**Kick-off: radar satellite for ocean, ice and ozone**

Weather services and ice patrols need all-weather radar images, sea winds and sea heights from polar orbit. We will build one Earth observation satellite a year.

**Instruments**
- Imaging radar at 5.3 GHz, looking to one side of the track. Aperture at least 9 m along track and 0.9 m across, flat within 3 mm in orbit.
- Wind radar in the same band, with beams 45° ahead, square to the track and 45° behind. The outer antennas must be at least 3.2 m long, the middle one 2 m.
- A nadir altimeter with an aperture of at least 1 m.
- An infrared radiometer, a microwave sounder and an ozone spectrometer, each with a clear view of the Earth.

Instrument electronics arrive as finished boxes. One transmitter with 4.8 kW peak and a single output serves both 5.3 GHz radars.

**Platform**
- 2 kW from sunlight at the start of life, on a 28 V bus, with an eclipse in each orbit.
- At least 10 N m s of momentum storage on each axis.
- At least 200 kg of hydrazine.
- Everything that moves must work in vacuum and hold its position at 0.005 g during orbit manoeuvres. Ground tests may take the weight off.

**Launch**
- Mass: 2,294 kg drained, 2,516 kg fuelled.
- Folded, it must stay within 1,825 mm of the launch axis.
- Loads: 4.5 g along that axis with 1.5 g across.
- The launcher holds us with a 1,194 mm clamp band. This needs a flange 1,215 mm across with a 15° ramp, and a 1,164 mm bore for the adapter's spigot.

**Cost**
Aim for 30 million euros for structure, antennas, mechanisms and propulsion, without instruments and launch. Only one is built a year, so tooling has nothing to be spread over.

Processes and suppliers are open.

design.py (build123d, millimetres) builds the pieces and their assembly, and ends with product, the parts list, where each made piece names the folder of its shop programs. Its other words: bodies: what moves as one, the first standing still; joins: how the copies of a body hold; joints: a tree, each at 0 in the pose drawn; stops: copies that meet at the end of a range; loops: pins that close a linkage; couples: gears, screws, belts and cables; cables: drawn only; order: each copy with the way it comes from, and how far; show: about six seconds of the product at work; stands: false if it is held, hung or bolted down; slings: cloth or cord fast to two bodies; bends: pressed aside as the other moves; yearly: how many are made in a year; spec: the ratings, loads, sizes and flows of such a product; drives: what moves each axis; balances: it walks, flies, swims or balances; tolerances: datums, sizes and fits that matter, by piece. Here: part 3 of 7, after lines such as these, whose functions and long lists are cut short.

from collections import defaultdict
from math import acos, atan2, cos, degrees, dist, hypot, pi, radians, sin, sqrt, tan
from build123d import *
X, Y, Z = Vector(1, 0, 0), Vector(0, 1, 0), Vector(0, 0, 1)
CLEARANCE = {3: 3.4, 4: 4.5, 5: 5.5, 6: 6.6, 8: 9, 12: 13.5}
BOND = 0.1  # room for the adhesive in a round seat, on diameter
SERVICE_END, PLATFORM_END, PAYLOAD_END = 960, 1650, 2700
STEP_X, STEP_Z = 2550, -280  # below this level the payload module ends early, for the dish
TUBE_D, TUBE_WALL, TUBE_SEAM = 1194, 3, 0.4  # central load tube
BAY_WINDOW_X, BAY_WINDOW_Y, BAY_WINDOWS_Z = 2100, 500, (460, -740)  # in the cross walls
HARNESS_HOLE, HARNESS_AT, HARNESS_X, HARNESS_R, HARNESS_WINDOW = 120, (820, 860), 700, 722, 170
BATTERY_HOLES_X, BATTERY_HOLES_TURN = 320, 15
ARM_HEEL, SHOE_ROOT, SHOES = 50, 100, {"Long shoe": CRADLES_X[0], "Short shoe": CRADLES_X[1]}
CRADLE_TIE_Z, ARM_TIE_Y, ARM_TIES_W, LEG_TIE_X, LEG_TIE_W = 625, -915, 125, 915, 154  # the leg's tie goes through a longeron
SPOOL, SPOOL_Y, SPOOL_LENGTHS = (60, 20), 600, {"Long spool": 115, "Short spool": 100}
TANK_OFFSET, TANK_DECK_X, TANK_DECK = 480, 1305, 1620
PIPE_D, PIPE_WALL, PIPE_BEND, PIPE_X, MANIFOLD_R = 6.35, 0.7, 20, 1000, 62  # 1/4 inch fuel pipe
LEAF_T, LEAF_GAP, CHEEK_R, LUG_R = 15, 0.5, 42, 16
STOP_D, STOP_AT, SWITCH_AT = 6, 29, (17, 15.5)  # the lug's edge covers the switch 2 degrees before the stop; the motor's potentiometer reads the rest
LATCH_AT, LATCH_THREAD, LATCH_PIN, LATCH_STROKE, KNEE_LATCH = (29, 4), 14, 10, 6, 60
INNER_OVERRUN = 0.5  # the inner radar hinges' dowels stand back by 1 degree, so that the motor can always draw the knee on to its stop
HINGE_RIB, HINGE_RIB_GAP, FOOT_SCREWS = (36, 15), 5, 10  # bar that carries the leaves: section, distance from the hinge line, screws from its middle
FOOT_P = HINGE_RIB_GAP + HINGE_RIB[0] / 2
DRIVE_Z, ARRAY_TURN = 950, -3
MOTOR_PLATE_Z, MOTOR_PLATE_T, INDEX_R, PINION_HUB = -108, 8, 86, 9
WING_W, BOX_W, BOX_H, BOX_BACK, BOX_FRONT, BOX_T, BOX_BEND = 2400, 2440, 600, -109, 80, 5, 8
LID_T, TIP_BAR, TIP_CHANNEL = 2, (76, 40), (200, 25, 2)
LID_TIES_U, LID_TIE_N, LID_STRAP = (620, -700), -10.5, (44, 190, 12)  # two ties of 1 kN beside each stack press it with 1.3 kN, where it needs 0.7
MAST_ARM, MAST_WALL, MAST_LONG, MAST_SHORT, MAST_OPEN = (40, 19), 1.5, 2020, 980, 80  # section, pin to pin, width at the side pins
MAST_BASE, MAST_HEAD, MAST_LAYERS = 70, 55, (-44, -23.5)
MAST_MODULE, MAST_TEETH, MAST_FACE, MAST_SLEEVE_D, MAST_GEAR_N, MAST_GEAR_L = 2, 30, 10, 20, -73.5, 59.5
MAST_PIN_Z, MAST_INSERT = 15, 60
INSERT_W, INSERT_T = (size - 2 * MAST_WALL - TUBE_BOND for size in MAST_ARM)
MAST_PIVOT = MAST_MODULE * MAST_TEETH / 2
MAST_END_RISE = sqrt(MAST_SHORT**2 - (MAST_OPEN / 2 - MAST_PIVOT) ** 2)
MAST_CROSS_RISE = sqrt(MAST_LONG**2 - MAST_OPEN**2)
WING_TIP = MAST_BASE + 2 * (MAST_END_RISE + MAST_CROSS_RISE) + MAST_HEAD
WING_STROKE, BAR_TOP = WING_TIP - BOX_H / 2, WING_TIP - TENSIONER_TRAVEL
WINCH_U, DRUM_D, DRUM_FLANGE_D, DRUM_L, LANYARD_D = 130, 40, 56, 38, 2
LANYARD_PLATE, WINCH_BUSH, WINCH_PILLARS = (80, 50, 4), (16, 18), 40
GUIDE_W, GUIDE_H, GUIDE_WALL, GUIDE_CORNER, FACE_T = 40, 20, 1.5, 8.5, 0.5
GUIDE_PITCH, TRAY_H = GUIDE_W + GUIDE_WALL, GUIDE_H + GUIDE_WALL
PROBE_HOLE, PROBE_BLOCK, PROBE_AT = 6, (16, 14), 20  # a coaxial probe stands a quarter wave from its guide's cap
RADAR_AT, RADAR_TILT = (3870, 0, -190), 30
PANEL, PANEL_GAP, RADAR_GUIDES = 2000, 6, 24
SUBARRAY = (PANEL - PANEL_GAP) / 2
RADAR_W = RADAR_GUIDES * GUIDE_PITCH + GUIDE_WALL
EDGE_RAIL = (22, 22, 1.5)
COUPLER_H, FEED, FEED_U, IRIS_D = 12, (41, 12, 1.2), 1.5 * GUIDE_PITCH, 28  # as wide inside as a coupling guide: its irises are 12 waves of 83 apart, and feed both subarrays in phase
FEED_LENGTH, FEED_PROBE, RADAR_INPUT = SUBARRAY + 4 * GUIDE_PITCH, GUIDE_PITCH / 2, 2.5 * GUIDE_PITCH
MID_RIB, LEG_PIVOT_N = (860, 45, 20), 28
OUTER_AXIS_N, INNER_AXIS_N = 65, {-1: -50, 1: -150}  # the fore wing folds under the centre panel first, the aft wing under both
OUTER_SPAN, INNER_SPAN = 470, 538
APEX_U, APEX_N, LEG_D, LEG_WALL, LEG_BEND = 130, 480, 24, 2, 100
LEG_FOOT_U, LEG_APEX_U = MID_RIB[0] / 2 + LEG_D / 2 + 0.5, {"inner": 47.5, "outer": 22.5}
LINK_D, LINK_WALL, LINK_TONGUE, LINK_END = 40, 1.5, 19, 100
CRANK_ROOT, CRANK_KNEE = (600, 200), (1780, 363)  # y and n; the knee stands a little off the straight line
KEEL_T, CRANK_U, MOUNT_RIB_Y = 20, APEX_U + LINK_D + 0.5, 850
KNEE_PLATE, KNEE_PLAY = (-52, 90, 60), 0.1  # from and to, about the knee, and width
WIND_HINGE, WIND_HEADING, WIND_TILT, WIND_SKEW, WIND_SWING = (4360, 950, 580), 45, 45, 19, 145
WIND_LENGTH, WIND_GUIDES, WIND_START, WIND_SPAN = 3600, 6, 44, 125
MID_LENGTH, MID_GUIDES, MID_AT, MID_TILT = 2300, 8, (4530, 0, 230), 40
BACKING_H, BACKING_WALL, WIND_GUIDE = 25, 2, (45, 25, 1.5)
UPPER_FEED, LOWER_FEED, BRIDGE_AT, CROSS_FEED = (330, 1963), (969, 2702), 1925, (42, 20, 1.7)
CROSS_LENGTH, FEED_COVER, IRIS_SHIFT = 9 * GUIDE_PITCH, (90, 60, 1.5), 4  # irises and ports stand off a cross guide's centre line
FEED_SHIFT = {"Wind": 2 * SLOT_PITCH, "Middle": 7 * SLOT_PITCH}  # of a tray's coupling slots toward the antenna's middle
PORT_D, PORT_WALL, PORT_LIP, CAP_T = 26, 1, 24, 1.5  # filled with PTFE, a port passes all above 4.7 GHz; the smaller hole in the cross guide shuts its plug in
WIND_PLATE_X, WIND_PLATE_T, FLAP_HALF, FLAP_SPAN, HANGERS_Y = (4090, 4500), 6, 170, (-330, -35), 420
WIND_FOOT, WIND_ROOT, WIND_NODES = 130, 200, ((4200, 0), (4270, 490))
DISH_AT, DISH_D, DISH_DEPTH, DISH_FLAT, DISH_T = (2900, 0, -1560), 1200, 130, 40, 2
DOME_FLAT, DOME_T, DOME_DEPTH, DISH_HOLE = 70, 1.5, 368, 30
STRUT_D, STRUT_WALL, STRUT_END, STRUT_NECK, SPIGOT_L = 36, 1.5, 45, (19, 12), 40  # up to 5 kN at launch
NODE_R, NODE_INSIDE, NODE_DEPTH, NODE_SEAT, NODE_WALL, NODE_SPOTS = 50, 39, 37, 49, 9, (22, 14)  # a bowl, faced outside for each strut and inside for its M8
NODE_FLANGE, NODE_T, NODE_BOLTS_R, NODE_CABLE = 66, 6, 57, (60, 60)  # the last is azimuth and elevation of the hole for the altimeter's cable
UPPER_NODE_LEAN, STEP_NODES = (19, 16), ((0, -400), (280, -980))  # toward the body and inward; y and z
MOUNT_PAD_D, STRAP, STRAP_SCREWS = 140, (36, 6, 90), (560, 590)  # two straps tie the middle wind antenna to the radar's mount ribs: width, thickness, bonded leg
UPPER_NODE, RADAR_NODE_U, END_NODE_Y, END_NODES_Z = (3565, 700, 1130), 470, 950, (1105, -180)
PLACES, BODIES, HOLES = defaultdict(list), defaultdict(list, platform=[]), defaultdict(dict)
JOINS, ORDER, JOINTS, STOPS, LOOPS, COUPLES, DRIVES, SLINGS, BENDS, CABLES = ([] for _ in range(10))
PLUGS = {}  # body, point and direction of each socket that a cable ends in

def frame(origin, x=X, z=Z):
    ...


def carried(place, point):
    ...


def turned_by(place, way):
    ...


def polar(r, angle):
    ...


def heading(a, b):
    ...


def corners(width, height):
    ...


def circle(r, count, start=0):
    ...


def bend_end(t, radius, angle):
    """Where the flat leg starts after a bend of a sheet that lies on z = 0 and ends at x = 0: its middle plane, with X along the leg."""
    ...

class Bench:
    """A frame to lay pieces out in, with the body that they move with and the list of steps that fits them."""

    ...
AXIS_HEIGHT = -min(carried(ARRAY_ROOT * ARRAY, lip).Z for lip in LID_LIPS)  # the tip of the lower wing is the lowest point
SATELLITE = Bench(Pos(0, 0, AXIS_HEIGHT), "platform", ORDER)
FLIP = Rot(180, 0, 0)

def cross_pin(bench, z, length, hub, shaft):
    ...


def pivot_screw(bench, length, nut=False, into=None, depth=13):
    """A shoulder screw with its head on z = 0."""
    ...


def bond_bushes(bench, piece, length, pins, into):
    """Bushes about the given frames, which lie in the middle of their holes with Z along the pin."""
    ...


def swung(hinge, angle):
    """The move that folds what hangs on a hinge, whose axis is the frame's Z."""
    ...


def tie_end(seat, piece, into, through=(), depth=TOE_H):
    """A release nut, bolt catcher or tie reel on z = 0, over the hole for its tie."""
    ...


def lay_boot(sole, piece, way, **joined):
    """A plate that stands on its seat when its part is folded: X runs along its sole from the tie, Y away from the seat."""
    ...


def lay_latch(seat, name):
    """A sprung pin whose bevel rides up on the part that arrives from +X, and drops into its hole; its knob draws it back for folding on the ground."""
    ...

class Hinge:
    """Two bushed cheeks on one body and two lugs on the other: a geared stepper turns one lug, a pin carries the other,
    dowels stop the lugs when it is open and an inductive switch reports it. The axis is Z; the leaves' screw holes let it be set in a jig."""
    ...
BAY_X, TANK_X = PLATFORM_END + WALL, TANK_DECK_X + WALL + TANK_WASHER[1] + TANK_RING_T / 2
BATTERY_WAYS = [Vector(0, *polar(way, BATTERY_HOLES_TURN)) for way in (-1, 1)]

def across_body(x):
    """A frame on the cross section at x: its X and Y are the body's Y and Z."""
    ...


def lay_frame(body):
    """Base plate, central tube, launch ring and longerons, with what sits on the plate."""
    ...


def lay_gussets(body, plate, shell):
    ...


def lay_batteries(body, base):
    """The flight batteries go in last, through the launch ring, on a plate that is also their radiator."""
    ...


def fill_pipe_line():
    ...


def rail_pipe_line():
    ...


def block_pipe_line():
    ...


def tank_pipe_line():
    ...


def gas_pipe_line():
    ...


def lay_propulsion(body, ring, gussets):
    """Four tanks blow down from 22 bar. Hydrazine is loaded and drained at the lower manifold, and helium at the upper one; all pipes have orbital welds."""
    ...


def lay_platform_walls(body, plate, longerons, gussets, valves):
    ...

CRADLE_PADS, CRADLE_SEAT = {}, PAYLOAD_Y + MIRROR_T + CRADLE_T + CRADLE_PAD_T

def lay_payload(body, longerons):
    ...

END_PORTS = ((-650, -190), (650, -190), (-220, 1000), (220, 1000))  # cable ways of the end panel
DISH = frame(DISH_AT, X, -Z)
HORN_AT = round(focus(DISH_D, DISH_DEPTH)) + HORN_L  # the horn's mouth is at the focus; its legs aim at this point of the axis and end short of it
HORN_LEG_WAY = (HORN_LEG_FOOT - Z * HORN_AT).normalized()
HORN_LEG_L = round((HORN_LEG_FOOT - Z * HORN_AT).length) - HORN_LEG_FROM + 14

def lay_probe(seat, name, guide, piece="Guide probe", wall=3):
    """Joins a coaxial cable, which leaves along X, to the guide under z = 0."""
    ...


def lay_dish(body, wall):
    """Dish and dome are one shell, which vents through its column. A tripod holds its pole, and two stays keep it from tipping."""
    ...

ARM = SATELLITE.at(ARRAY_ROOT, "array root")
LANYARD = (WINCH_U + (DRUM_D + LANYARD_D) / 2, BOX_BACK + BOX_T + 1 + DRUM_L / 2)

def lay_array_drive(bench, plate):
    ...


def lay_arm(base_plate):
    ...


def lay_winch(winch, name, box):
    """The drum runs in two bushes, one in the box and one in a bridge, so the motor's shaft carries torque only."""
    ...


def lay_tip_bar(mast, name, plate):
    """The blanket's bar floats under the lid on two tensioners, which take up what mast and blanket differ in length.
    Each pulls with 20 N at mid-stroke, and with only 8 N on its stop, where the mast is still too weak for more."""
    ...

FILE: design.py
def lay_mast(array, name, turn, box):
    """One wing's pantograph. Spring motors open it, gears keep it straight, and a winch pays out the lanyard that holds it back."""
    mast = array.at(Rot(0, turn, 0))
    pin = lambda u, w, n, body: mast.at(frame((u, n, w), X, Y), body)
    levels = [MAST_BASE, MAST_BASE + MAST_END_RISE, MAST_BASE + MAST_END_RISE + MAST_CROSS_RISE, WING_TIP - MAST_HEAD - MAST_END_RISE, WING_TIP - MAST_HEAD]
    across = [MAST_PIVOT, MAST_OPEN / 2, -MAST_OPEN / 2, MAST_OPEN / 2, MAST_PIVOT]
    body = lambda side, k: f"{name} mast {'AB'[side > 0]}{k + 1}"
    layer = lambda side, k: MAST_LAYERS[(k + (side > 0)) % 2]
    spin = {-1: 0, 1: 180 + 180 / MAST_TEETH}
    tip = name + " tip"

    def arm(bench, piece, side, k, first):
        a, b = (Vector(side * across[i], layer(side, k), levels[i]) for i in ((k, k + 1) if first else (k + 1, k)))
        bench = Bench(mast.place * frame(a, Y, b - a), body(side, k), bench.steps)
        eyes = (0, MAST_LONG / 2, MAST_LONG) if k in (1, 2) else (MAST_SHORT,)
        copy = bench.put(piece)
        bond_bushes(bench, "Pivot bush", MAST_ARM[1], [frame((0, 0, z), Y, X) for z in eyes], copy)
        return [copy] if k in (1, 2) else [copy, bench.put("Arm insert", frame((-INSERT_T / 2, 0, 0), Z, X), -Z, MAST_INSERT + 10, glue=copy)]

    winch = pin(WINCH_U, 0, BOX_BACK, "array box")
    winch_motor = lay_winch(winch, name, box)
    arbors = {}
    for side, motor in ((-1, "Counter spring motor"), (1, "Spring motor")):  # their gears mesh, so they are wound in opposite senses
        seat = pin(side * MAST_PIVOT, MAST_BASE, BOX_BACK + BOX_T, "array box")
        case = seat.add(motor)
        arbors[side] = seat.at(Rot(0, 0, spin[side]), body(side, 0)).add(motor + " arbor")
        seat.step([case, arbors[side]], Z, 60)
        seat.at(FLIP).screws(5, 10, [(0, 20), (0, -20)], [box], case, z=BOX_T)
    lid = mast.aside(Pos(0, 0, WING_TIP), tip)
    plate = lid.put("Tip plate", Pos(0, (BOX_BACK + BOX_FRONT) / 2, 0))
    head = lid.put("Mast head", frame((0, MAST_GEAR_N - 0.25, 0), X, -Y), -Z, 60)
    lid.screws(6, 16, [(u, MAST_GEAR_N - 0.25 - LEAF_T / 2) for u in (-45, 45)], [plate], head, z=LID_T)
    lid.hole(plate, Pos(*LANYARD, LID_T), 4, LID_T)
    anchor = lid.put("Lanyard plate", Pos(*LANYARD, LID_T), travel=40, glue=plate)
    lid.put("Lanyard stop", Pos(*LANYARD, LID_T + LANYARD_PLATE[2]), travel=40, glue=anchor)
    straps = [lid.put("Lid strap", Pos(u, (BOX_BACK + BOX_FRONT) / 2, LID_T), travel=40, glue=plate) for u in LID_TIES_U]
    for u, strap in zip(LID_TIES_U, straps):
        tie_end(lid.at(Pos(u, LID_TIE_N, LID_T + LID_STRAP[2])), "Lid reel", strap, [plate], LID_T + LID_STRAP[2])
    mast.fit(lid, name + " lid", -Y, 150)
    for side, k in sorted(((side, k) for side in (-1, 1) for k in range(4)), key=lambda which: layer(*which)):
        if k in (1, 2):
            bushed = mast.aside()
            arm(bushed, "Mast cross arm", side, k, True)
            mast.fit(bushed, body(side, k), Y, 80)
            continue
        pivot = side * MAST_PIVOT, levels[4 if k else 0]
        seat = pin(*pivot, MAST_GEAR_N, body(side, k)).aside(Rot(0, 0, spin[side]))
        gear = seat.put("Mast gear", way=-Z, travel=MAST_GEAR_L, glue=arm(seat, "Mast end arm", side, k, k == 0))  # a jig sets the teeth to the arm
        mast.fit(seat, body(side, k), Y, 100)
        if k:
            pivot_screw(pin(*pivot, MAST_GEAR_N - 0.25 + 60, tip), 60, into=head)
            seat.loop(body(side, k), tip)
        else:
            cross_pin(Bench(seat.place, seat.body, mast.steps), MAST_PIN_Z, 24, gear, arbors[side])
            seat.joint(body(side, 0), "array box", body(side, 0))
    knuckles = [(side * across[k], levels[k], body(side, k - 1), body(side, k), False) for side in (-1, 1) for k in (1, 2, 3)]
    knuckles += [(0, (levels[k] + levels[k + 1]) / 2, body(-1, k), body(1, k), True) for k in (1, 2)]
    for u, w, first, second, closes in knuckles:
        middle = pin(u, w, sum(MAST_LAYERS) / 2, first)
        middle.put("Thrust washer", Pos(0, 0, -0.75), X * (u or 1), 60)
        pivot_screw(middle.at(Pos(0, 0, 20)), 40, nut=True)
        middle.loop(first, second) if closes else middle.joint(second, first, second)
    mast.at(Pos(0, 0, WING_TIP)).joint(name + " wing", "array box", tip, (-WING_STROKE, 0), "slide")
    bar = lay_tip_bar(mast, name, plate)
    winch.joint(name + " winch", "array box", name + " drum")
    STOPS.append({"joint": name + " wing", "at": -WING_STROKE, "between": [plate, box]})
    COUPLES.append({"follows": name + " winch", "drive": name + " wing", "ratio": -360 / (pi * (DRUM_D + LANYARD_D)), "cable": True})  # at the drum's first layer
    # The winch only pulls; the spring motors push with 2 N when the mast is folded, with 29 N when the blanket comes taut, and with 68 N when it is open, 40 of which stretch the blanket
    DRIVES.append({"joint": name + " wing", "by": winch_motor, "rated": 600, "peak": 1200, "speed": 10})  # 15 and 30 N m on the third layer
    ends = ((name + " drum", 0), ("array box", 50), (tip, WING_TIP + LID_T + LANYARD_PLATE[2] + 6))
    CABLES.append({"d": LANYARD_D, "finish": "stainless steel", "through": [mast.at(body=on).via((*LANYARD, w), Z) for on, w in ends]})
    return bar, [plate, *straps]


# Radar antenna: five panels, and a folding truss behind each wing

RADAR = Pos(*RADAR_AT) * Rot(0, -RADAR_TILT, 0)
OUTER_FOOT = (FOOT_P, HINGE_RIB[1] / 2 - OUTER_AXIS_N)
INNER_FOOT = {side: (FOOT_P, HINGE_RIB[1] / 2 - n) for side, n in INNER_AXIS_N.items()}
APEX = (1.5 * PANEL, APEX_N)
WINGS = {-1: "fore", 1: "aft"}
SPOOL_U = RADAR_W / 2 + EDGE_RAIL[0] + SPOOL[1] / 2  # folded, the spools stand on each other in four columns, with a tie through each

def lay_panel(bench, spool, far_end=0):
    """One radar panel about the middle of its back: two subarrays between edge rails, their guides, four spools and the middle rib.
    The lands between faces, trays and guides are masked from paint and bonded with silver-filled epoxy, so that the seams conduct."""
    trays, rails, spools = [], [], {}
    for side in (-1, 1):
        front = frame((0, side * SUBARRAY / 2, 0), Y, -Z)
        trays.append(bench.put("Subarray", front, Y * side, 50, glue=trays))
        bench.put("Subarray face", front * Pos(0, 0, TRAY_H), travel=50, glue=trays[-1])
    for side in (-1, 1):
        rails.append(bench.put("Edge rail", frame((side * (RADAR_W + EDGE_RAIL[0]) / 2, -SUBARRAY, -EDGE_RAIL[1] / 2), X, Y), X * side, 50, glue=trays))
        for y in (-SPOOL_Y, SPOOL_Y):
            spools[side * SPOOL_U, y] = bench.put(spool, frame((side * SPOOL_U, y, OUTER_AXIS_N - SPOOL_LENGTHS[spool]), Y, Z), X * side, 50, glue=rails[-1])
    couplers = [bench.put("Coupling guide", frame((0, side * SUBARRAY / 2, COUPLER_H), X, -Z), Z, 50, glue=[tray, *rails]) for side, tray in zip((-1, 1), trays)]
    feed = bench.put("Feed guide", frame((FEED_U, -FEED_LENGTH / 2, COUPLER_H + FEED[1] / 2), X, Y), Z, 50, glue=couplers)
    probe = lambda name, y, way: lay_probe(bench.at(frame((FEED_U, y, COUPLER_H + FEED[1]), way, Z)), name, feed)
    for end in (-1, 1):
        bench.put("Radar feed cap", frame((FEED_U, end * FEED_LENGTH / 2, COUPLER_H + FEED[1] / 2), X, Y * end), travel=20, glue=feed)
        if end != far_end:
            probe(f"{bench.body} probe {end:+}", end * (FEED_LENGTH / 2 - FEED_PROBE), Y * end)
    if bench.body == "platform":
        probe("radar feed", -RADAR_INPUT, -X)
    return trays, spools, bench.put("Middle rib", frame((0, MID_RIB[2] / 2, 0), X, -Y), Z, 80, glue=trays)


def hinge_rib(bench, piece, y, tray):
    return bench.put(piece, frame((0, y, HINGE_RIB[1] / 2), Y, X), Z, 50, glue=tray)


def lay_link(bench, piece, name, a, b):
    """A tube with a tongue bonded into each end; a and b are its pins, which lie along X."""
    link = bench.aside(body=name)
    tube = link.put(piece, frame(a + (b - a).normalized() * LINK_END, X, b - a))
    tongues = []
    for end, other in ((a, b), (b, a)):
        tongues.append(link.put("Link end", frame(end, X, end - other), travel=60, glue=tube))
        bond_bushes(link, "Pivot bush", LINK_TONGUE, [frame(end, Y, X)], tongues[-1])
    bench.fit(link, name, Z, 200)
    return tongues


def lay_radar():
    radar = SATELLITE.aside(RADAR)
    trays, spools, middle = lay_panel(radar, "Long spool")
    for (u, y), spool in spools.items():
        tie_end(radar.at(frame((u, y, OUTER_AXIS_N), Y, Z)), "Release nut", spool, depth=SPOOL_LENGTHS["Long spool"])
    ribs = {side: hinge_rib(radar, "Centre rib", side * (PANEL / 2 - FOOT_P), tray) for side, tray in zip((-1, 1), trays)}
    mounts = {side: radar.put("Mount rib", frame((0, side * MOUNT_RIB_Y, HINGE_RIB[1] * (side < 0)), X, Z * side), Z, 50, glue=tray) for side, tray in zip((-1, 1), trays)}
    keel = radar.put("Keel", frame((CRANK_U + LINK_TONGUE / 2 + 0.5, 0, 0), Y, X), Z, 100, glue=[*ribs.values(), *mounts.values()])
    for side, wing in WINGS.items():
        at_line = lambda y, n: radar.place * frame((0, side * y, n), Y * side, X * side)
        inner = Hinge(f"radar {wing} inner", at_line(PANEL / 2, INNER_AXIS_N[side]), INNER_SPAN, True, heading((0, 0), INNER_FOOT[side]), -1, INNER_OVERRUN)
        outer = Hinge(f"radar {wing} outer", at_line(1.5 * PANEL, OUTER_AXIS_N), OUTER_SPAN, False, heading((0, 0), OUTER_FOOT), 1)
        inner.on_rib(radar, f"Radar {wing} cheek", ribs[side], (-FOOT_P, INNER_FOOT[side][1]), True)
        mid_ribs, stack = {}, [spools]
        freed = {name: LATCH_STROKE for name in (outer.name + " latch", f"{wing} knee latch")}
        for k, (which, hinge) in enumerate((("inner", inner), ("outer", outer)), 1):
            panel = radar.aside(Pos(0, side * k * PANEL, 0), f"{wing} {which} panel")
            spool = "Long spool" if (wing, which) == ("fore", "inner") else "Short spool"
            halves, layer, mid_ribs[which] = lay_panel(panel, spool, side * (which == "outer"))
            stack.append(layer)
            for (u, y), copy in layer.items() if (wing, which) == ("aft", "outer") else ():
                tie_end(panel.at(frame((u, y, OUTER_AXIS_N - SPOOL_LENGTHS[spool]), Y, -Z)), "Tie reel", copy, depth=SPOOL_LENGTHS[spool])
            near, far = halves[::side]
            rib = hinge_rib(panel, f"{which.title()} lug rib", -side * (PANEL / 2 - FOOT_P), near)
            if which == "inner":
                inner.on_rib(panel, f"Radar {wing} lug", rib, INNER_FOOT[side], False)
                outer.on_rib(panel, "Hinge cheek", hinge_rib(panel, "Cheek rib", side * (PANEL / 2 - FOOT_P), far), (-FOOT_P, OUTER_FOOT[1]), True)
            else:
                outer.on_rib(panel, "Hinge lug", rib, OUTER_FOOT, False)
            radar.fit(panel, panel.body, Vector(0, side * cos(radians(hinge.paddle)), sin(radians(hinge.paddle))), 150)
            # Both folds of a wing run together, which keeps the crank clear of the truss
            hinge.close(radar, -side, 180, latched=which == "outer", after=freed | ({outer.name: 180} if which == "inner" else {}))
            if which == "outer" or wing == "fore":
                STOPS.append({"joint": hinge.name, "at": 180, "between": [stack[-2][SPOOL_U, SPOOL_Y], layer[SPOOL_U, -SPOOL_Y]]})

        at = lambda u, spot: Vector(u, side * spot[0], spot[1])
        pin = lambda u, spot, way, body=None: radar.at(frame(at(u, spot), Y, X * way), body)
        crank, link = f"{wing} crank", f"{wing} longeron"
        _, tongue = lay_link(radar, "Crank tube", crank, at(CRANK_U, CRANK_ROOT), at(CRANK_U, CRANK_KNEE))
        pivot_screw(pin(CRANK_U - 10, CRANK_ROOT, -1), 20, into=keel, depth=KEEL_T)
        pin(CRANK_U, CRANK_ROOT, side).joint(crank, "platform", crank)
        latched, _ = lay_link(radar, "Longeron tube", link, at(APEX_U, CRANK_KNEE), at(APEX_U, APEX))
        # With the knee and the outer fold latched, the truss is rigid and holds the wing flat
        knee = radar.at(frame(at(APEX_U + LINK_TONGUE / 2 + KNEE_PLAY, CRANK_KNEE), at(0, APEX) - at(0, CRANK_KNEE), X), crank)
        stop = Pos(KNEE_LATCH, side * (LINK_D + STOP_D) / 2, LEAF_T)
        plate = knee.put("Knee plate", way=Y * side, travel=80, glue=tongue)
        knee.hole(plate, stop, STOP_D, LEAF_T)
        STOPS.append({"joint": link, "at": 0, "between": [latched, knee.put("Stop dowel", stop * FLIP, Z, 40, glue=plate)]})
        lay_latch(knee.at(frame((KNEE_LATCH, 0, LEAF_T), Y * -side, -Z)), f"{wing} knee latch")
        pivot_screw(pin(APEX_U - LINK_TONGUE / 2 - 0.25, CRANK_KNEE, -1, crank), 60, nut=True)
        pin(APEX_U, CRANK_KNEE, side).joint(link, crank, link)
        legs = []
        for which, y in (("outer", 2 * PANEL), ("inner", PANEL)):
            for way, edge in ((-1, "low"), (1, "high")):
                leg, foot = f"{wing} {which} {edge} leg", (y, LEG_PIVOT_N)
                bushed, eyes = radar.aside(body=leg), (at(way * LEG_FOOT_U, foot), at(APEX_U + way * LEG_APEX_U[which], APEX))
                tube = bushed.put(f"{which.title()} {edge} leg", frame(eyes[0], at(0, APEX) - at(0, foot), X))
                bond_bushes(bushed, "Leg bush", LEG_D, [frame(eye, Y, X) for eye in eyes], tube)
                radar.fit(bushed, leg, Z, 200)
                pivot_screw(pin(way * (MID_RIB[0] / 2 + 25), foot, way, f"{wing} {which} panel"), 25, into=mid_ribs[which])
                pin(way * LEG_FOOT_U, foot, side).joint(leg, f"{wing} {which} panel", leg)
                legs.append((leg, APEX_U + way * LEG_APEX_U[which]))
        pivot_screw(pin(APEX_U + 60, APEX, 1, link), 120, nut=True)
        for leg, u in legs:
            pin(u, APEX, side).loop(link, leg)
    return radar, mounts


# Wind antennas


def wind_frame(side):
    """On the back of a long antenna, under its hinge: X along it, Z out of its back."""
    along, level = polar(1, side * WIND_HEADING), polar(sin(radians(WIND_TILT)), side * (WIND_HEADING + 90))
    return frame((WIND_HINGE[0], side * WIND_HINGE[1], WIND_HINGE[2]), (*along, 0), (*level, cos(radians(WIND_TILT))))


def wind_axis(side):
    return wind_frame(side) * Rot(0, 0, -side * WIND_SKEW) * frame((0, 0, OUTER_AXIS_N), X, -Y)


def shoe_sole(side, x):
    """In an antenna's frame, the sole of the shoe that stands on the cradle at x when it is folded."""
    folded = swung(wind_axis(side), WIND_SWING) * wind_frame(side)
    toe = Vector(turned_by(folded, Z).X, 0, turned_by(folded, Z).Z)
    return folded.inverse() * frame((x, side * CRADLE_SEAT, CRADLE_TIE_Z), toe, toe.cross(Y * side))


def flap_root(side):
    """The edge of the wind plate from which the flap under that antenna's hinge is bent down."""
    leg = frame((sum(FLAP_SPAN) / 2, -side * FLAP_HALF, -WIND_PLATE_T / 2), Y * side, Z)
    return wind_frame(side) * leg * bend_end(WIND_PLATE_T, 2 * WIND_PLATE_T, -WIND_TILT).inverse()


WIND_PLATE_Z = flap_root(1).position.Z
MID = Pos(*MID_AT) * Rot(0, -MID_TILT, 0)
HANGER_X = (4330, 4480)


def ports(guides):
    return [(k - (guides - 1) / 2) * GUIDE_PITCH for k in range(guides)]


def lay_guides(bench, name, length, guides):
    """An antenna along X from 0: a backing panel, two trays of guides under it, and their slotted face. Returns the backing."""
    backing = bench.put(f"{name} backing", frame((0, 0, -BACKING_H / 2), Y, X))
    trays = [bench.put(f"{name} tray", Pos(k * length / 4, 0, -BACKING_H) * FLIP * Rot(0, 0, turn), travel=50, glue=backing) for k, turn in ((1, 0), (3, 180))]
    bench.put(f"{name} face", Pos(length / 2, 0, -BACKING_H - TRAY_H) * FLIP, travel=50, glue=trays)
    rows = (length / 4 + FEED_SHIFT[name], 3 * length / 4 - FEED_SHIFT[name])
    for x in rows:
        for y in ports(guides):
            bench.hole(backing, Pos(x, y), PORT_D + 2 * PORT_WALL + BOND, BACKING_H)
        for piece, joined in (("Port liner", {"glue": backing}), ("Port plug", {})):
            bench.step([bench.add(piece, Pos(x, y, -BACKING_H), **joined) for y in ports(guides)], Z, BACKING_H + 10)
    return backing, rows


def lay_cross_guide(seat, piece, backing, guides=0):
    """A capped guide along Y on an antenna's back, with a port to each of the guides under it."""
    middle = seat.at(Pos(-IRIS_SHIFT, 0, CROSS_FEED[1] / 2))
    cross = middle.put(piece, frame((0, -CROSS_LENGTH / 2, 0), X, Y), Z, 50, glue=backing)
    for y in ports(guides):
        seat.hole(cross, Pos(0, y, 3), PORT_LIP, 3)
    for end in (-1, 1):
        middle.put("Cross cap", frame((0, end * CROSS_LENGTH / 2, 0), X, Y * end), travel=20, glue=cross)
    return cross


def lay_feeds(antenna, backing, rows, side):
    """The upper feed serves the inner tray and, over the bridge, the lower feed, which serves the outer tray."""
    middle, feeds = (WIND_W + WIND_GUIDE[0]) / 2, {}
    for piece, (start, end), edge in (("Upper feed", UPPER_FEED, -side), ("Lower feed", LOWER_FEED, side)):
        feeds[edge] = antenna.put(piece, frame((start, edge * middle, -BACKING_H / 2), Y, X), Y * edge, 50, glue=backing)
        for x, way in ((end, X), (start, -X)):
            antenna.put("Feed cap", frame((x, edge * middle, -BACKING_H / 2), Y, way), travel=20, glue=feeds[edge])
    lay_probe(antenna.at(frame((UPPER_FEED[0] + PROBE_AT, -side * middle, 0), -X, Z)), antenna.body + " feed", feeds[-side])
    for piece, x, edges in (("Cross feed", WIND_START + rows[0], [-side]), ("Bridge feed", BRIDGE_AT, [-1, 1]), ("Cross feed", WIND_START + rows[1], [side])):
        seat = antenna.at(Pos(x, 0) * Rot(0, 0, 90 - 90 * edges[0]))
        cross = lay_cross_guide(seat, piece, [backing, *(feeds[edge] for edge in edges)], WIND_GUIDES * (piece == "Cross feed"))
        for edge in edges:
            iris = Pos(x, edge * middle)
            antenna.hole(feeds[edge], iris, IRIS_D, 3)
            antenna.hole(cross, iris * Pos(0, 0, 3), IRIS_D, 3)
        seat.put("Feed cover", frame((0, 0, FEED_COVER[1]), Y, -Z), Z, 80, glue=backing)


def lay_wind_antennas(body):
    wind = body.aside()
    plate = wind.put("Wind plate", Pos(0, 0, WIND_PLATE_Z))
    middle = wind.aside(MID * Rot(0, 0, 90) * Pos(-MID_LENGTH / 2, 0))
    spine, rows = lay_guides(middle, "Middle", MID_LENGTH, MID_GUIDES)
    for side, x in zip(WINGS, rows):
        coupler = lay_cross_guide(middle.at(Pos(x, 0)), "Middle coupler", spine, MID_GUIDES)
        lay_probe(middle.at(frame((x - IRIS_SHIFT, 0, CROSS_FEED[1]), X * -side, Z)), f"middle {WINGS[side]}", coupler)
    hangers = {y: Bench(body.place, body.body, middle.steps).put("Hanger", frame((0, y + LEAF_T / 2, 0), X, -Y), Z, 60, glue=spine) for y in (-HANGERS_Y, HANGERS_Y)}
    wind.fit(middle, "middle antenna", -Z, 100)
    for y, hanger in hangers.items():
        wind.screws(6, 16, [(HANGER_X[0] + 20, y), (HANGER_X[1] - 20, y)], [plate], hanger, z=WIND_PLATE_Z + WIND_PLATE_T)
    for side, wing in WINGS.items():
        name, skewed = f"wind {wing}", wind_frame(side) * Rot(0, 0, -side * WIND_SKEW)
        hinge = Hinge(name + " hinge", body.place * wind_axis(side), WIND_SPAN, True, heading((0, 0), OUTER_FOOT), 1)
        foot = wind.put("Wind foot", skewed, travel=50)
        wind.at(skewed).screws(5, 20, [(30 - WIND_FOOT, way * 60) for way in (-1, 1)], [foot], plate, z=HINGE_RIB[1])
        hinge.on_rib(wind, "Hinge cheek", foot, (-FOOT_P, OUTER_FOOT[1]), True)
        antenna = wind.aside(wind_frame(side), name)
        backing, rows = lay_guides(antenna.at(Pos(WIND_START, 0)), "Wind", WIND_LENGTH, WIND_GUIDES)
        lay_feeds(antenna, backing, rows, side)
        for piece, x in SHOES.items():
            sole = shoe_sole(side, x)
            shoe = lay_boot(antenna.at(sole), piece, turned_by(sole.inverse(), Z), glue=backing)
            STOPS.append({"joint": hinge.name, "at": WIND_SWING, "between": [shoe, CRADLE_PADS["front" if side < 0 else "rear", x]]})
        root = antenna.put("Wind root", Rot(0, 0, -side * WIND_SKEW), travel=50, glue=backing)
        hinge.on_rib(antenna, "Hinge lug", root, OUTER_FOOT, False)
        wind.fit(antenna, name, turned_by(skewed, X), 150)
        hinge.close(wind, -side, WIND_SWING, latched=True, after={hinge.name + " latch": LATCH_STROKE})
    return wind, plate, spine


WIND_W = int(WIND_GUIDES * GUIDE_PITCH + GUIDE_WALL)

# Truss: the struts of a node aim at its centre, and a screw from inside draws each on to its seat, so that they only push and pull

NODES = {"Top node": across_body(PAYLOAD_END) * Pos(0, END_NODES_Z[0]), "Centre node": across_body(PAYLOAD_END) * Pos(0, END_NODES_Z[1]), "Step node": across_body(STEP_X) * Pos(STEP_NODES[0]),
         "Plate node": Pos(*WIND_NODES[0], WIND_PLATE_Z + WIND_PLATE_T), "Under node": Pos(WIND_NODES[0][0] + 170, 0, WIND_PLATE_Z) * FLIP * Rot(0, 0, 35),
         "Dish node": Pos(*DISH_AT) * Pos(0, 0, DOME_DEPTH + DOME_T)}
for side, wing in WINGS.items():
    NODES |= {f"Corner {wing} node": across_body(PAYLOAD_END) * Pos(side * END_NODE_Y, END_NODES_Z[0]) * Rot(0, 0, 45),
              f"Side {wing} node": across_body(PAYLOAD_END) * Pos(side * END_NODE_Y, END_NODES_Z[1]) * Rot(0, 0, 45),
              f"Step {wing} node": across_body(STEP_X) * Pos(side * STEP_NODES[1][0], STEP_NODES[1][1]),
              f"Upper {wing} node": Pos(UPPER_NODE[0], side * UPPER_NODE[1], UPPER_NODE[2]) * Rot(-side * UPPER_NODE_LEAN[1], UPPER_NODE_LEAN[0], 0) * FLIP,
              f"Low {wing} node": RADAR * Pos(-RADAR_NODE_U, side * MOUNT_RIB_Y, HINGE_RIB[1]) * Rot(0, 0, side * 25),
              f"High {wing} node": RADAR * Pos(RADAR_NODE_U, side * MOUNT_RIB_Y, HINGE_RIB[1]) * Rot(0, 0, -side * 20),
              f"Plate {wing} node": Pos(WIND_NODES[1][0], side * WIND_NODES[1][1], WIND_PLATE_Z + WIND_PLATE_T) * Rot(0, 0, side * 20)}
STRUTS = {"Corner strut": ("Corner {}", "Upper {}"), "Top strut": ("Top", "Upper {}"), "Side strut": ("Side {}", "Upper {}"),
          "Low strut": ("Side {}", "Low {}"), "Diagonal strut": ("Centre", "Low {}"), "Hanging strut": ("Upper {}", "Low {}"), "High strut": ("Upper {}", "High {}"),
          "Plate strut": ("Upper {}", "Plate {}"), "Plate diagonal": ("Upper {}", "Plate"), "Under strut": ("High {}", "Under"), "Tie strut": ("Upper fore", "Upper aft")}
TRIPOD = {"Dish strut": ("Step {}", "Dish"), "Dish post": ("Step", "Dish")}
SCREWS_FROM = {"Top node": Y, "Side fore node": -Y - Z, "Side aft node": Y - Z, "Low fore node": Z, "Low aft node": Z, "Under node": X}  # these nodes' screws are brought in sideways
SEATS, STRUT_LENGTHS = defaultdict(list), {}  # azimuth and elevation of each seat of a node
MID_ON_RADAR = carried(RADAR.inverse(), MID_AT)
STRAP_BEND = MID_TILT - RADAR_TILT
STRAP_U = MID_ON_RADAR.X + (HINGE_RIB[1] - MID_ON_RADAR.Z) / tan(radians(STRAP_BEND)) - 3 * STRAP[1] * tan(radians(STRAP_BEND / 2))  # where a strap's bend starts


def toward(azimuth, elevation):
    return Rot(0, 0, azimuth) * Rot(0, 90 - elevation, 0)


def screw_node(bench, node, into, through=(), length=12, turns=(0, 90, 180, 270)):
    way = {"travel": 80, "aside": turned_by(NODES[node].inverse(), SCREWS_FROM[node] * 2500)} if node in SCREWS_FROM else {}
    bench.at(NODES[node]).screws(6, length, [polar(NODE_BOLTS_R, turn) for turn in turns], [node + "-1", *through], into, z=NODE_T, **way)


def way_in(ends, along):
    """A strut slides sideways between its seats, from where it stays furthest from the flanges and from the struts that are there."""
    def room(aside):
        ways = {node: turned_by(NODES[node].inverse(), along * sense + aside * 0.4) for node, sense in zip(ends, (1, -1))}
        return min([100 - way.get_angle(Z) for way in ways.values()] + [way.get_angle(turned_by(toward(*seat), Z)) for node, way in ways.items() for seat in SEATS[node]])

    return max((along.cross(Z).normalized().rotate(Axis((0, 0, 0), along), turn) for turn in range(0, 360, 15)), key=room)


def lay_struts(body, name, struts, panel, backing):
    """A truss is built on nodes that stand in a jig, and goes on to its panel as a whole."""
    jig = body.aside()
    pairs = [(piece, ends) for piece, kinds in struts.items() for ends in sorted({tuple(kind.format(wing) + " node" for kind in kinds) for wing in WINGS.values()})]
    nodes = {node: jig.at(place).put(node, travel=60) for node, place in NODES.items() if any(node in ends for _, ends in pairs)}
    for piece, ends in pairs:
        a, b = (NODES[node].position for node in ends)
        along = (b - a).normalized()
        aside = way_in(ends, along)
        seats = [frame(centre + way * NODE_SEAT, aside, way) for centre, way in ((a, along), (b, -along))]
        STRUT_LENGTHS[piece] = (b - a).length - 2 * (NODE_SEAT + STRUT_END)
        strut = jig.aside()
        shank = strut.put(piece, seats[0] * Pos(0, 0, STRUT_END))
        fittings = [strut.at(seat).put("Strut end", way=-Z, travel=60, glue=shank) for seat in seats]
        jig.fit(strut, shank, aside, 60)
        for node, seat, fitting in zip(ends, seats, fittings):
            way = turned_by(NODES[node].inverse() * seat, Z)
            SEATS[node].append((heading((0, 0), tuple(way)), 90 - way.get_angle(Z)))
            jig.at(seat * FLIP).screws(8, 25, [(0, 0)], [nodes[node]], fitting, z=NODE_WALL)
    if "Dish node" in nodes:
        SEATS["Dish node"].append(NODE_CABLE)
        jig.grommet(nodes["Dish node"], NODES["Dish node"] * toward(*NODE_CABLE) * Pos(0, 0, NODE_SEAT), CLEARANCE[8], NODE_WALL)
    body.fit(jig, name, X, 600)
    for node in (node for node in nodes if node in backing):
        body.at(NODES[node]).bare(panel, 2 * NODE_FLANGE)
        piece, turns = backing[node]
        screw_node(body, node, piece, [panel], 25, turns)
        if "post" in piece:
            screw_node(body, node, panel, turns=(45, 135, 225, 315))


def lay_satellite():
    plate, shell, ring, longerons = lay_frame(SATELLITE)
    lay_array_drive(SATELLITE, plate)
    gussets = lay_gussets(SATELLITE, plate, shell)
    valves = lay_propulsion(SATELLITE, ring, gussets)
    lay_platform_walls(SATELLITE, plate, longerons, gussets, valves)
    end_panel, step_panel, bottom_wall, backing = lay_payload(SATELLITE, longerons)
    lay_struts(SATELLITE, "tripod", TRIPOD, step_panel, backing)
    lay_dish(SATELLITE, bottom_wall)
    lay_struts(SATELLITE, "truss", STRUTS, end_panel, backing)
    radar, mounts = lay_radar()
    SATELLITE.fit(radar, "radar", turned_by(RADAR, -Z), 1000)
    for side, wing in WINGS.items():
        for edge in ("Low", "High"):
            screw_node(SATELLITE, f"{edge} {wing} node", mounts[side], length=20)
    wind, wind_plate, middle = lay_wind_antennas(SATELLITE)
    SATELLITE.fit(wind, "wind antennas", X, 1000)
    for node in ("Plate node", "Plate fore node", "Plate aft node", "Under node"):
        screw_node(SATELLITE, node, wind_plate)
    for side in WINGS:
        seat = SATELLITE.at(RADAR * Pos(0, side * MOUNT_RIB_Y, HINGE_RIB[1]))
        seat.screws(6, 20, [(u, 0) for u in STRAP_SCREWS], [seat.put("Antenna strap", Pos(STRAP_U, 0), travel=40, glue=middle)], mounts[side], z=STRAP[1])
    lay_batteries(SATELLITE, plate)
    lay_arm(plate)


lay_satellite()

# ---------------------------------------------------------------- Harness

LANES = range(-49, 50, 14)  # through the windows of the gussets
SERVICE_LANES = ([(HARNESS_X + x, *spot) for spot in circle((HARNESS_R + r) / cos(radians(15)), 12, 15)] for r in LANES for x in LANES)
PAYLOAD_LANES = ([(x, way * (BAY_WINDOW_Y - inset), BAY_WINDOWS_Z[level] + inset * (2 * level - 1)) for way, level in ((1, 0), (-1, 0), (-1, 1), (1, 1))]
                 for inset in (0, 16) for x in range(1900, 2340, 14))
TRUNK = iter(circle(40, 16))
POWER, BRANCH, SIGNAL, GUIDE, COAX, TRACE = 12, 7, 4, 10, 5, 2  # cable diameters
DISTRIBUTION, COMPUTER, PAYLOAD_POWER, PROCESSOR, SWITCH = "Distribution unit-1", "Computer-1", "Payload power unit-1", "Radar processor-1", "Waveguide switch-1"
PYRO, TRANSMITTER, MANIFOLD, GAS_MANIFOLD = "Pyro unit-1", "Data transmitter-1", "Valve manifold-1", "Gas manifold-1"


def cable(d, spots, finish="white plastic"):
    """Straight runs from corner to corner, joined by bends."""
    through = []
    for k, ((first, a), (second, b)) in enumerate(zip(spots, spots[1:])):
        way, bend = (b - a).normalized(), min(6 * d, 0.48 * (b - a).length)
        through += [[first, list(a + way * bend * (k > 0)), list(way)], [second, list(b - way * bend * (k < len(spots) - 2)), list(way)]]
    CABLES.append({"d": d, "finish": finish, "through": through})


def out_of(plug, lead=60):
    body, point, way = PLUGS[plug]
    return [(body, Vector(point)), (body, Vector(point) + Vector(way) * lead)]


def into(plug, lead=60):
    return out_of(plug, lead)[::-1]


def round_ring(ring, start, end):
    """Joins two ends of a cable by the shorter way round a lane of a harness ring."""
    nearest = lambda spot: min(range(len(ring)), key=lambda k: dist(ring[k][1:], (spot[1].Y, spot[1].Z - AXIS_HEIGHT)))
    first, last = nearest(start[-1]), nearest(end[0])
    sense = 1 if (last - first) % len(ring) <= len(ring) / 2 else -1
    return start + SATELLITE.run(*(ring[(first + sense * k) % len(ring)] for k in range((last - first) * sense % len(ring) + 1))) + end


def in_service(start, end):
    return round_ring(next(SERVICE_LANES), start, end)


def in_payload(start, end):
    return round_ring(next(PAYLOAD_LANES), start, end)


def up_the_trunk(start, end):
    y, z = (a + b for a, b in zip(HARNESS_AT, next(TRUNK)))
    return in_payload(in_service(start, SATELLITE.run((900, y, z), (BAY_X + 80, y, z), (BAY_X + 130, y - 220, z - 260))), end)


def through_wall(unit, lead=130):
    return into(unit + " hole", lead) + into(unit + " side", 20)


def through_port(port, k):
    y, z = (a + b for a, b in zip(END_PORTS[port], polar(17, 60 * k)))
    return SATELLITE.run((PAYLOAD_END - 240, y * 0.9, BAY_WINDOWS_Z[0] + 0.6 * (z - BAY_WINDOWS_Z[0])), (PAYLOAD_END - 120, y, z), (PAYLOAD_END + 70, y, z))


def wire_service_module():
    cable(POWER, in_service(out_of("slip ring", 50), into("Shunt regulator-1")))
    cable(POWER, in_service(out_of("Shunt regulator-1"), into(DISTRIBUTION)))
    for k, (y, z) in enumerate(corners(2, 10), 1):
        tunnel = SATELLITE.run(*(Vector(BATTERY_HOLES_X, 0, z) + BATTERY_WAYS[y > 0] * r for r in (TUBE_D / 2 - 80, TUBE_D / 2 + 40)))
        cable(BRANCH, in_service(out_of(f"Battery-{k}") + tunnel, into(DISTRIBUTION)))
    for load in (COMPUTER, PYRO, "Transponder-1", "Gyro pack-1", *(f"driver {k} supply" for k in (1, 2, 3))):
        cable(BRANCH, in_service(out_of(DISTRIBUTION), into(load, 90)))
    for load in ("wheel x", "wheel y", "wheel z", "Magnetic torquer-1", "Magnetic torquer-2"):
        cable(BRANCH, in_service(out_of(COMPUTER), into(load)))
    for wheel in ("wheel x", "wheel y", "wheel z"):
        for start, socket in (("inside", "supply"), ("inside", "bus"), ("stator", "phases"), ("stator", "Hall sensors")):
            cable(2, out_of(f"{wheel} {start}", 14) + into(f"{wheel} {socket}", 18))
    for load in (PYRO, "Transponder-1", "Gyro pack-1", *(f"driver {k} bus" for k in (1, 2, 3))):
        cable(SIGNAL, in_service(out_of(COMPUTER), into(load, 90)))
    for sensor in ("Sun sensor-1", "Small sun sensor-1"):
        cable(SIGNAL, in_service(out_of(COMPUTER), SATELLITE.run((280, PLUGS[sensor + " hole"][1][1], 1000)) + through_wall(sensor)))
    for load in (into("array drive"), SATELLITE.run((200, 90, DRIVE_Z - INDEX_R)) + into("array zero switch", 40)):
        cable(SIGNAL, in_service(out_of("driver 1 motor 1", 90), load))
    for channel in ("1 motor 2", "1 motor 3", "1 motor 4", "3 motor 3"):
        cable(SIGNAL, in_service(out_of("driver " + channel, 90), into("slip ring", 50)))
    window = lambda side: SATELLITE.run(*((x, side * 600, 830) for x in (SERVICE_END - 60, SERVICE_END + 120)))
    for antenna in (window(1) + through_wall("Whip antenna-1"), SATELLITE.run((280, 620, -760)) + through_wall("Command antenna-1")):
        cable(COAX, in_service(out_of("Transponder-1"), antenna))
    cable(BRANCH, in_service(out_of(COMPUTER), window(-1) + SATELLITE.run((SERVICE_END + 120, -40, 830)) + into(MANIFOLD)))
    for thrusters in ("Thruster block-1", "Thruster block-2", "Thruster rail-1", "Thruster rail-2"):
        cable(SIGNAL, out_of(MANIFOLD) + into(thrusters))
    over_deck = SATELLITE.run(*((x, y, 860) for x, y in ((SERVICE_END - 60, -620), (TANK_X + 70, -620), (TANK_X + 70, -30))), (TANK_X + 70, -30, 450))
    heaters = [*(f"Tank heater-{k}" for k in (2, 1, 3, 4)), GAS_MANIFOLD]
    cable(SIGNAL, in_service(out_of(DISTRIBUTION), over_deck + into(heaters[0], 80)))
    for heater, following in zip(heaters, heaters[1:]):
        cable(SIGNAL, out_of(heater, 80) + into(following, 80))
    lines = {"Block pipe": block_pipe_line(), "Rail pipe": rail_pipe_line(), "Tank pipe": tank_pipe_line(), "Gas pipe": gas_pipe_line(), "Fill pipe": fill_pipe_line()}
    for piece, (*line, end) in lines.items():
        points = [*line, end - (end - line[-1]).normalized() * 12]
        for place in PLACES[piece]:  # a heating wire lies along each pipe, for weightless hydrazine also finds its way into those for gas
            by_riser = turned_by(place, X if piece == "Tank pipe" else Y) + X
            beside = [by_riser if following.Z else X for following in (*points[1:], end)]
            wire = [carried(place, point) + way * (PIPE_D + TRACE + 1) / 2 for point, way in zip(points, beside)]
            cable(TRACE, out_of(MANIFOLD if place.position.X < TANK_DECK_X else GAS_MANIFOLD, 20) + [("platform", point) for point in (wire[0] + X * 40 + turned_by(place, Y) * 25, *wire)], "copper")


def wire_release_nuts():
    nut = lambda k: f"Release nut-{k}"
    for k, lead in ((1, 200), (3, 60)):
        cable(SIGNAL, in_service(out_of(PYRO), into(nut(k), lead)))
    cable(SIGNAL, out_of(nut(1), 30) + into(nut(2), 30))
    for k in (4, 6):
        cable(SIGNAL, up_the_trunk(out_of(PYRO), into(nut(k), 280)))
        cable(SIGNAL, out_of(nut(k), 280) + into(nut(k + 1), 280))
    for port, side in enumerate(WINGS):
        cable(SIGNAL, up_the_trunk(out_of(PYRO), through_port(port, 2) + into(nut(8 + port), 40)), "black plastic")
        cable(SIGNAL, out_of(nut(8 + port), 40) + SATELLITE.at(RADAR).run((CRANK_U, side * 300, 130)) + into(nut(10 + port), 40), "black plastic")

def wire_payload():
    cable(POWER, up_the_trunk(out_of(DISTRIBUTION), into(PAYLOAD_POWER)))
    cable(SIGNAL, up_the_trunk(out_of(COMPUTER), into(PROCESSOR)))
    for sensor in ("Top sun sensor-1", "Sun sensor-2", "Earth sensor-1"):
        cable(SIGNAL, up_the_trunk(out_of(COMPUTER), through_wall(sensor)))
    cable(POWER, in_payload(out_of(PAYLOAD_POWER), into("Amplifier supply-1")))
    for load in (PROCESSOR, "Tape recorder-1", "Tape recorder-2", "Altimeter electronics-1", "Wind electronics-1", SWITCH, TRANSMITTER):
        cable(BRANCH, in_payload(out_of(PAYLOAD_POWER), into(load)))
    for source, load in (("Amplifier supply-1", "Radar amplifier-1"), (PROCESSOR, "Radar amplifier-1"), ("Radar amplifier-1", SWITCH), (PROCESSOR, TRANSMITTER)):
        cable(GUIDE, in_payload(out_of(source), into(load)))
    for receiver in (PROCESSOR, "Wind electronics-1"):  # the echoes
        cable(COAX, in_payload(out_of(SWITCH), into(receiver)))
    recorders = ("Tape recorder-1", "Tape recorder-2")
    for source, load in ((PROCESSOR, SWITCH), ("Wind electronics-1", PROCESSOR), ("Altimeter electronics-1", PROCESSOR), *((unit, recorder) for unit in (PROCESSOR, TRANSMITTER) for recorder in recorders)):
        cable(SIGNAL, in_payload(out_of(source), into(load)))  # commands and data
    for source, unit in ((PAYLOAD_POWER, "Ozone spectrometer-1"), (PROCESSOR, "Ozone spectrometer-1"), (TRANSMITTER, "Data antenna-1")):
        cable(SIGNAL, in_payload(out_of(source), through_wall(unit)))
    for source in (PAYLOAD_POWER, PROCESSOR):
        cable(SIGNAL, in_payload(out_of(source), through_wall("Ranging unit-1", 280)))
    for d, source, places in ((BRANCH, PAYLOAD_POWER, (3, 4)), (SIGNAL, PROCESSOR, (2, 5))):
        cable(d, in_payload(out_of(source), through_port(2, places[0]) + SATELLITE.run((PAYLOAD_END + 230, -260, 900)) + into("Radiometer electronics-1")), "black plastic")
        cable(d, in_payload(out_of(source), through_port(1, places[1]) + SATELLITE.run((PAYLOAD_END + 130, 700, -380), (PAYLOAD_END + 170, 780, -500)) + into("Microwave sounder-1")), "black plastic")
    cable(BRANCH, out_of("Radiometer electronics-1") + into("Radiometer electronics-2"), "black plastic")
    cable(BRANCH, out_of("Radiometer electronics-1", 390) + into("Radiometer-1", 70), "black plastic")
    beside = SATELLITE.run((PAYLOAD_END + 514, -805, 100), (PAYLOAD_END + 70, -805, 100))
    cable(SIGNAL, out_of("Radiometer-1", 30) + beside + SATELLITE.run((PAYLOAD_END + 70, -860, 540)) + into("radiometer mirror", 25), "black plastic")
    cable(BRANCH, out_of("Radiometer-1", 30) + beside + into("Telescope-1", 60), "black plastic")
    cable(SIGNAL, out_of("Ozone spectrometer-1 side", 63) + into("ozone mirror", 20), "black plastic")
    cable(COAX, out_of("Microwave sounder-1") + into("Sounder feed-1", 30), "black plastic")
    beside_leg = [Rot(0, 0, turn) * Pos(Z * HORN_AT + HORN_LEG_WAY * reach) for turn, reach in ((57, HORN_LEG_L - 60), (48, 220))]
    feed = SATELLITE.at(NODES["Dish node"] * toward(*NODE_CABLE)).run((0, 0, 300), (0, 0, 0)) + SATELLITE.at(DISH).run((0, 0, 70), *(place.position for place in beside_leg))
    cable(COAX, in_payload(out_of("Altimeter electronics-1"), through_port(1, 3) + feed + into("altimeter feed", 30)), "black plastic")


def wire_radar():
    """Cables cross each fold along its axis, where they only twist. Those between the panels are trimmed until all five radiate in phase."""
    centre = SATELLITE.at(RADAR)
    for port, (side, wing) in enumerate(WINGS.items()):
        bodies = ("platform", f"{wing} inner panel", f"{wing} outer panel")
        on = lambda k, *points: centre.at(body=bodies[k]).run(*((u, side * y, n) for u, y, n in points))
        line, axis, inner, outer = PANEL / 2, INNER_AXIS_N[side], f"radar {wing} inner", f"radar {wing} outer"
        across = lambda u, shift: on(0, (u, line - 70, 26), (u, line, 50), (u, line, axis)) + on(1, (u + shift, line, axis), (u + shift, line, 50), (u + shift, line + 70, 26))
        cable(SIGNAL, up_the_trunk(out_of(f"driver 2 motor {2 + side}", 90), through_port(port, 0) + into(inner, 40)), "black plastic")
        cable(SIGNAL, out_of(inner, 40) + on(0, (-690, line - 60, 70), (565, line - 70, 70), (590, line - 70, -60)) + into(inner + " switch", 25), "black plastic")
        back = on(0, (-560, 690, 50), (-300, 690, 26)) + across(-300, 110) + on(1, (-190, PANEL - 100, 22), (-190, PANEL + 100, 22), (-190, 1.5 * PANEL - 100, 26))
        cable(SIGNAL, up_the_trunk(out_of(f"driver 2 motor {3 + side}", 90), through_port(port, 1) + back + into(outer, 40)), "black plastic")
        cable(SIGNAL, out_of(outer, 40) + into(outer + " switch", 40), "black plastic")
        probe = lambda k, end: f"{bodies[k]} probe {side * end:+}"
        cable(COAX, out_of(probe(0, 1)) + across(FEED_U - 110, 110) + into(probe(1, -1)), "black plastic")
        fold = on(1, (FEED_U, 1.5 * PANEL - 90, 26), (FEED_U, 1.5 * PANEL, OUTER_AXIS_N - 14)) + on(2, (FEED_U - 110, 1.5 * PANEL, OUTER_AXIS_N - 14), (FEED_U - 110, 1.5 * PANEL + 90, 26))
        cable(COAX, out_of(probe(1, 1)) + fold + into(probe(2, -1)), "black plastic")
    cable(BRANCH, in_payload(out_of(SWITCH), through_port(0, 3) + SATELLITE.run((3200, -600, -230)) + centre.run((-480, -400, 70)) + into("radar feed")), "black plastic")


def wire_wind_antennas():
    for port, (side, wing) in enumerate(WINGS.items(), 2):
        name, foot = f"wind {wing}", SATELLITE.at(wind_frame(side) * Rot(0, 0, -side * WIND_SKEW))
        over = lambda lift: SATELLITE.run((PAYLOAD_END + 130, side * 260, UPPER_NODE[2] + 30 + lift), (UPPER_NODE[0] - 100, side * (UPPER_NODE[1] - 130), UPPER_NODE[2] + 85 + lift), (WIND_NODES[1][0] - 60, side * (WIND_NODES[1][1] + 110), WIND_PLATE_Z + 110 + lift))
        cable(SIGNAL, up_the_trunk(out_of(f"driver 3 motor {1 + (side > 0)}", 90), through_port(port, 1) + over(14) + foot.run((-90, side * 283, OUTER_AXIS_N)) + into(name + " hinge", 40)), "black plastic")
        cable(SIGNAL, out_of(name + " hinge", 40) + foot.run((-70, side * 280, 40), (-70, -side * 210, 40)) + into(name + " hinge switch", 30), "black plastic")
        edge = -side * (WIND_W + WIND_GUIDE[0]) / 2
        along = SATELLITE.at(wind_frame(side), name).run((120, 0, 50), (220, edge, 30)) + into(name + " feed")
        cable(BRANCH, in_payload(out_of(SWITCH), through_port(port, 5) + over(0) + foot.run((-90, 0, OUTER_AXIS_N)) + along), "black plastic")
        down = SATELLITE.run(*((sum(WIND_PLATE_X) / 2 - back, side * 300, WIND_PLATE_Z + above) for back, above in ((200, 200), (30, 80), (30, -260))))
        cable(BRANCH, in_payload(out_of(SWITCH), through_port(port, 3 if side > 0 else 0) + down + into(f"middle {wing}", 70)), "black plastic")
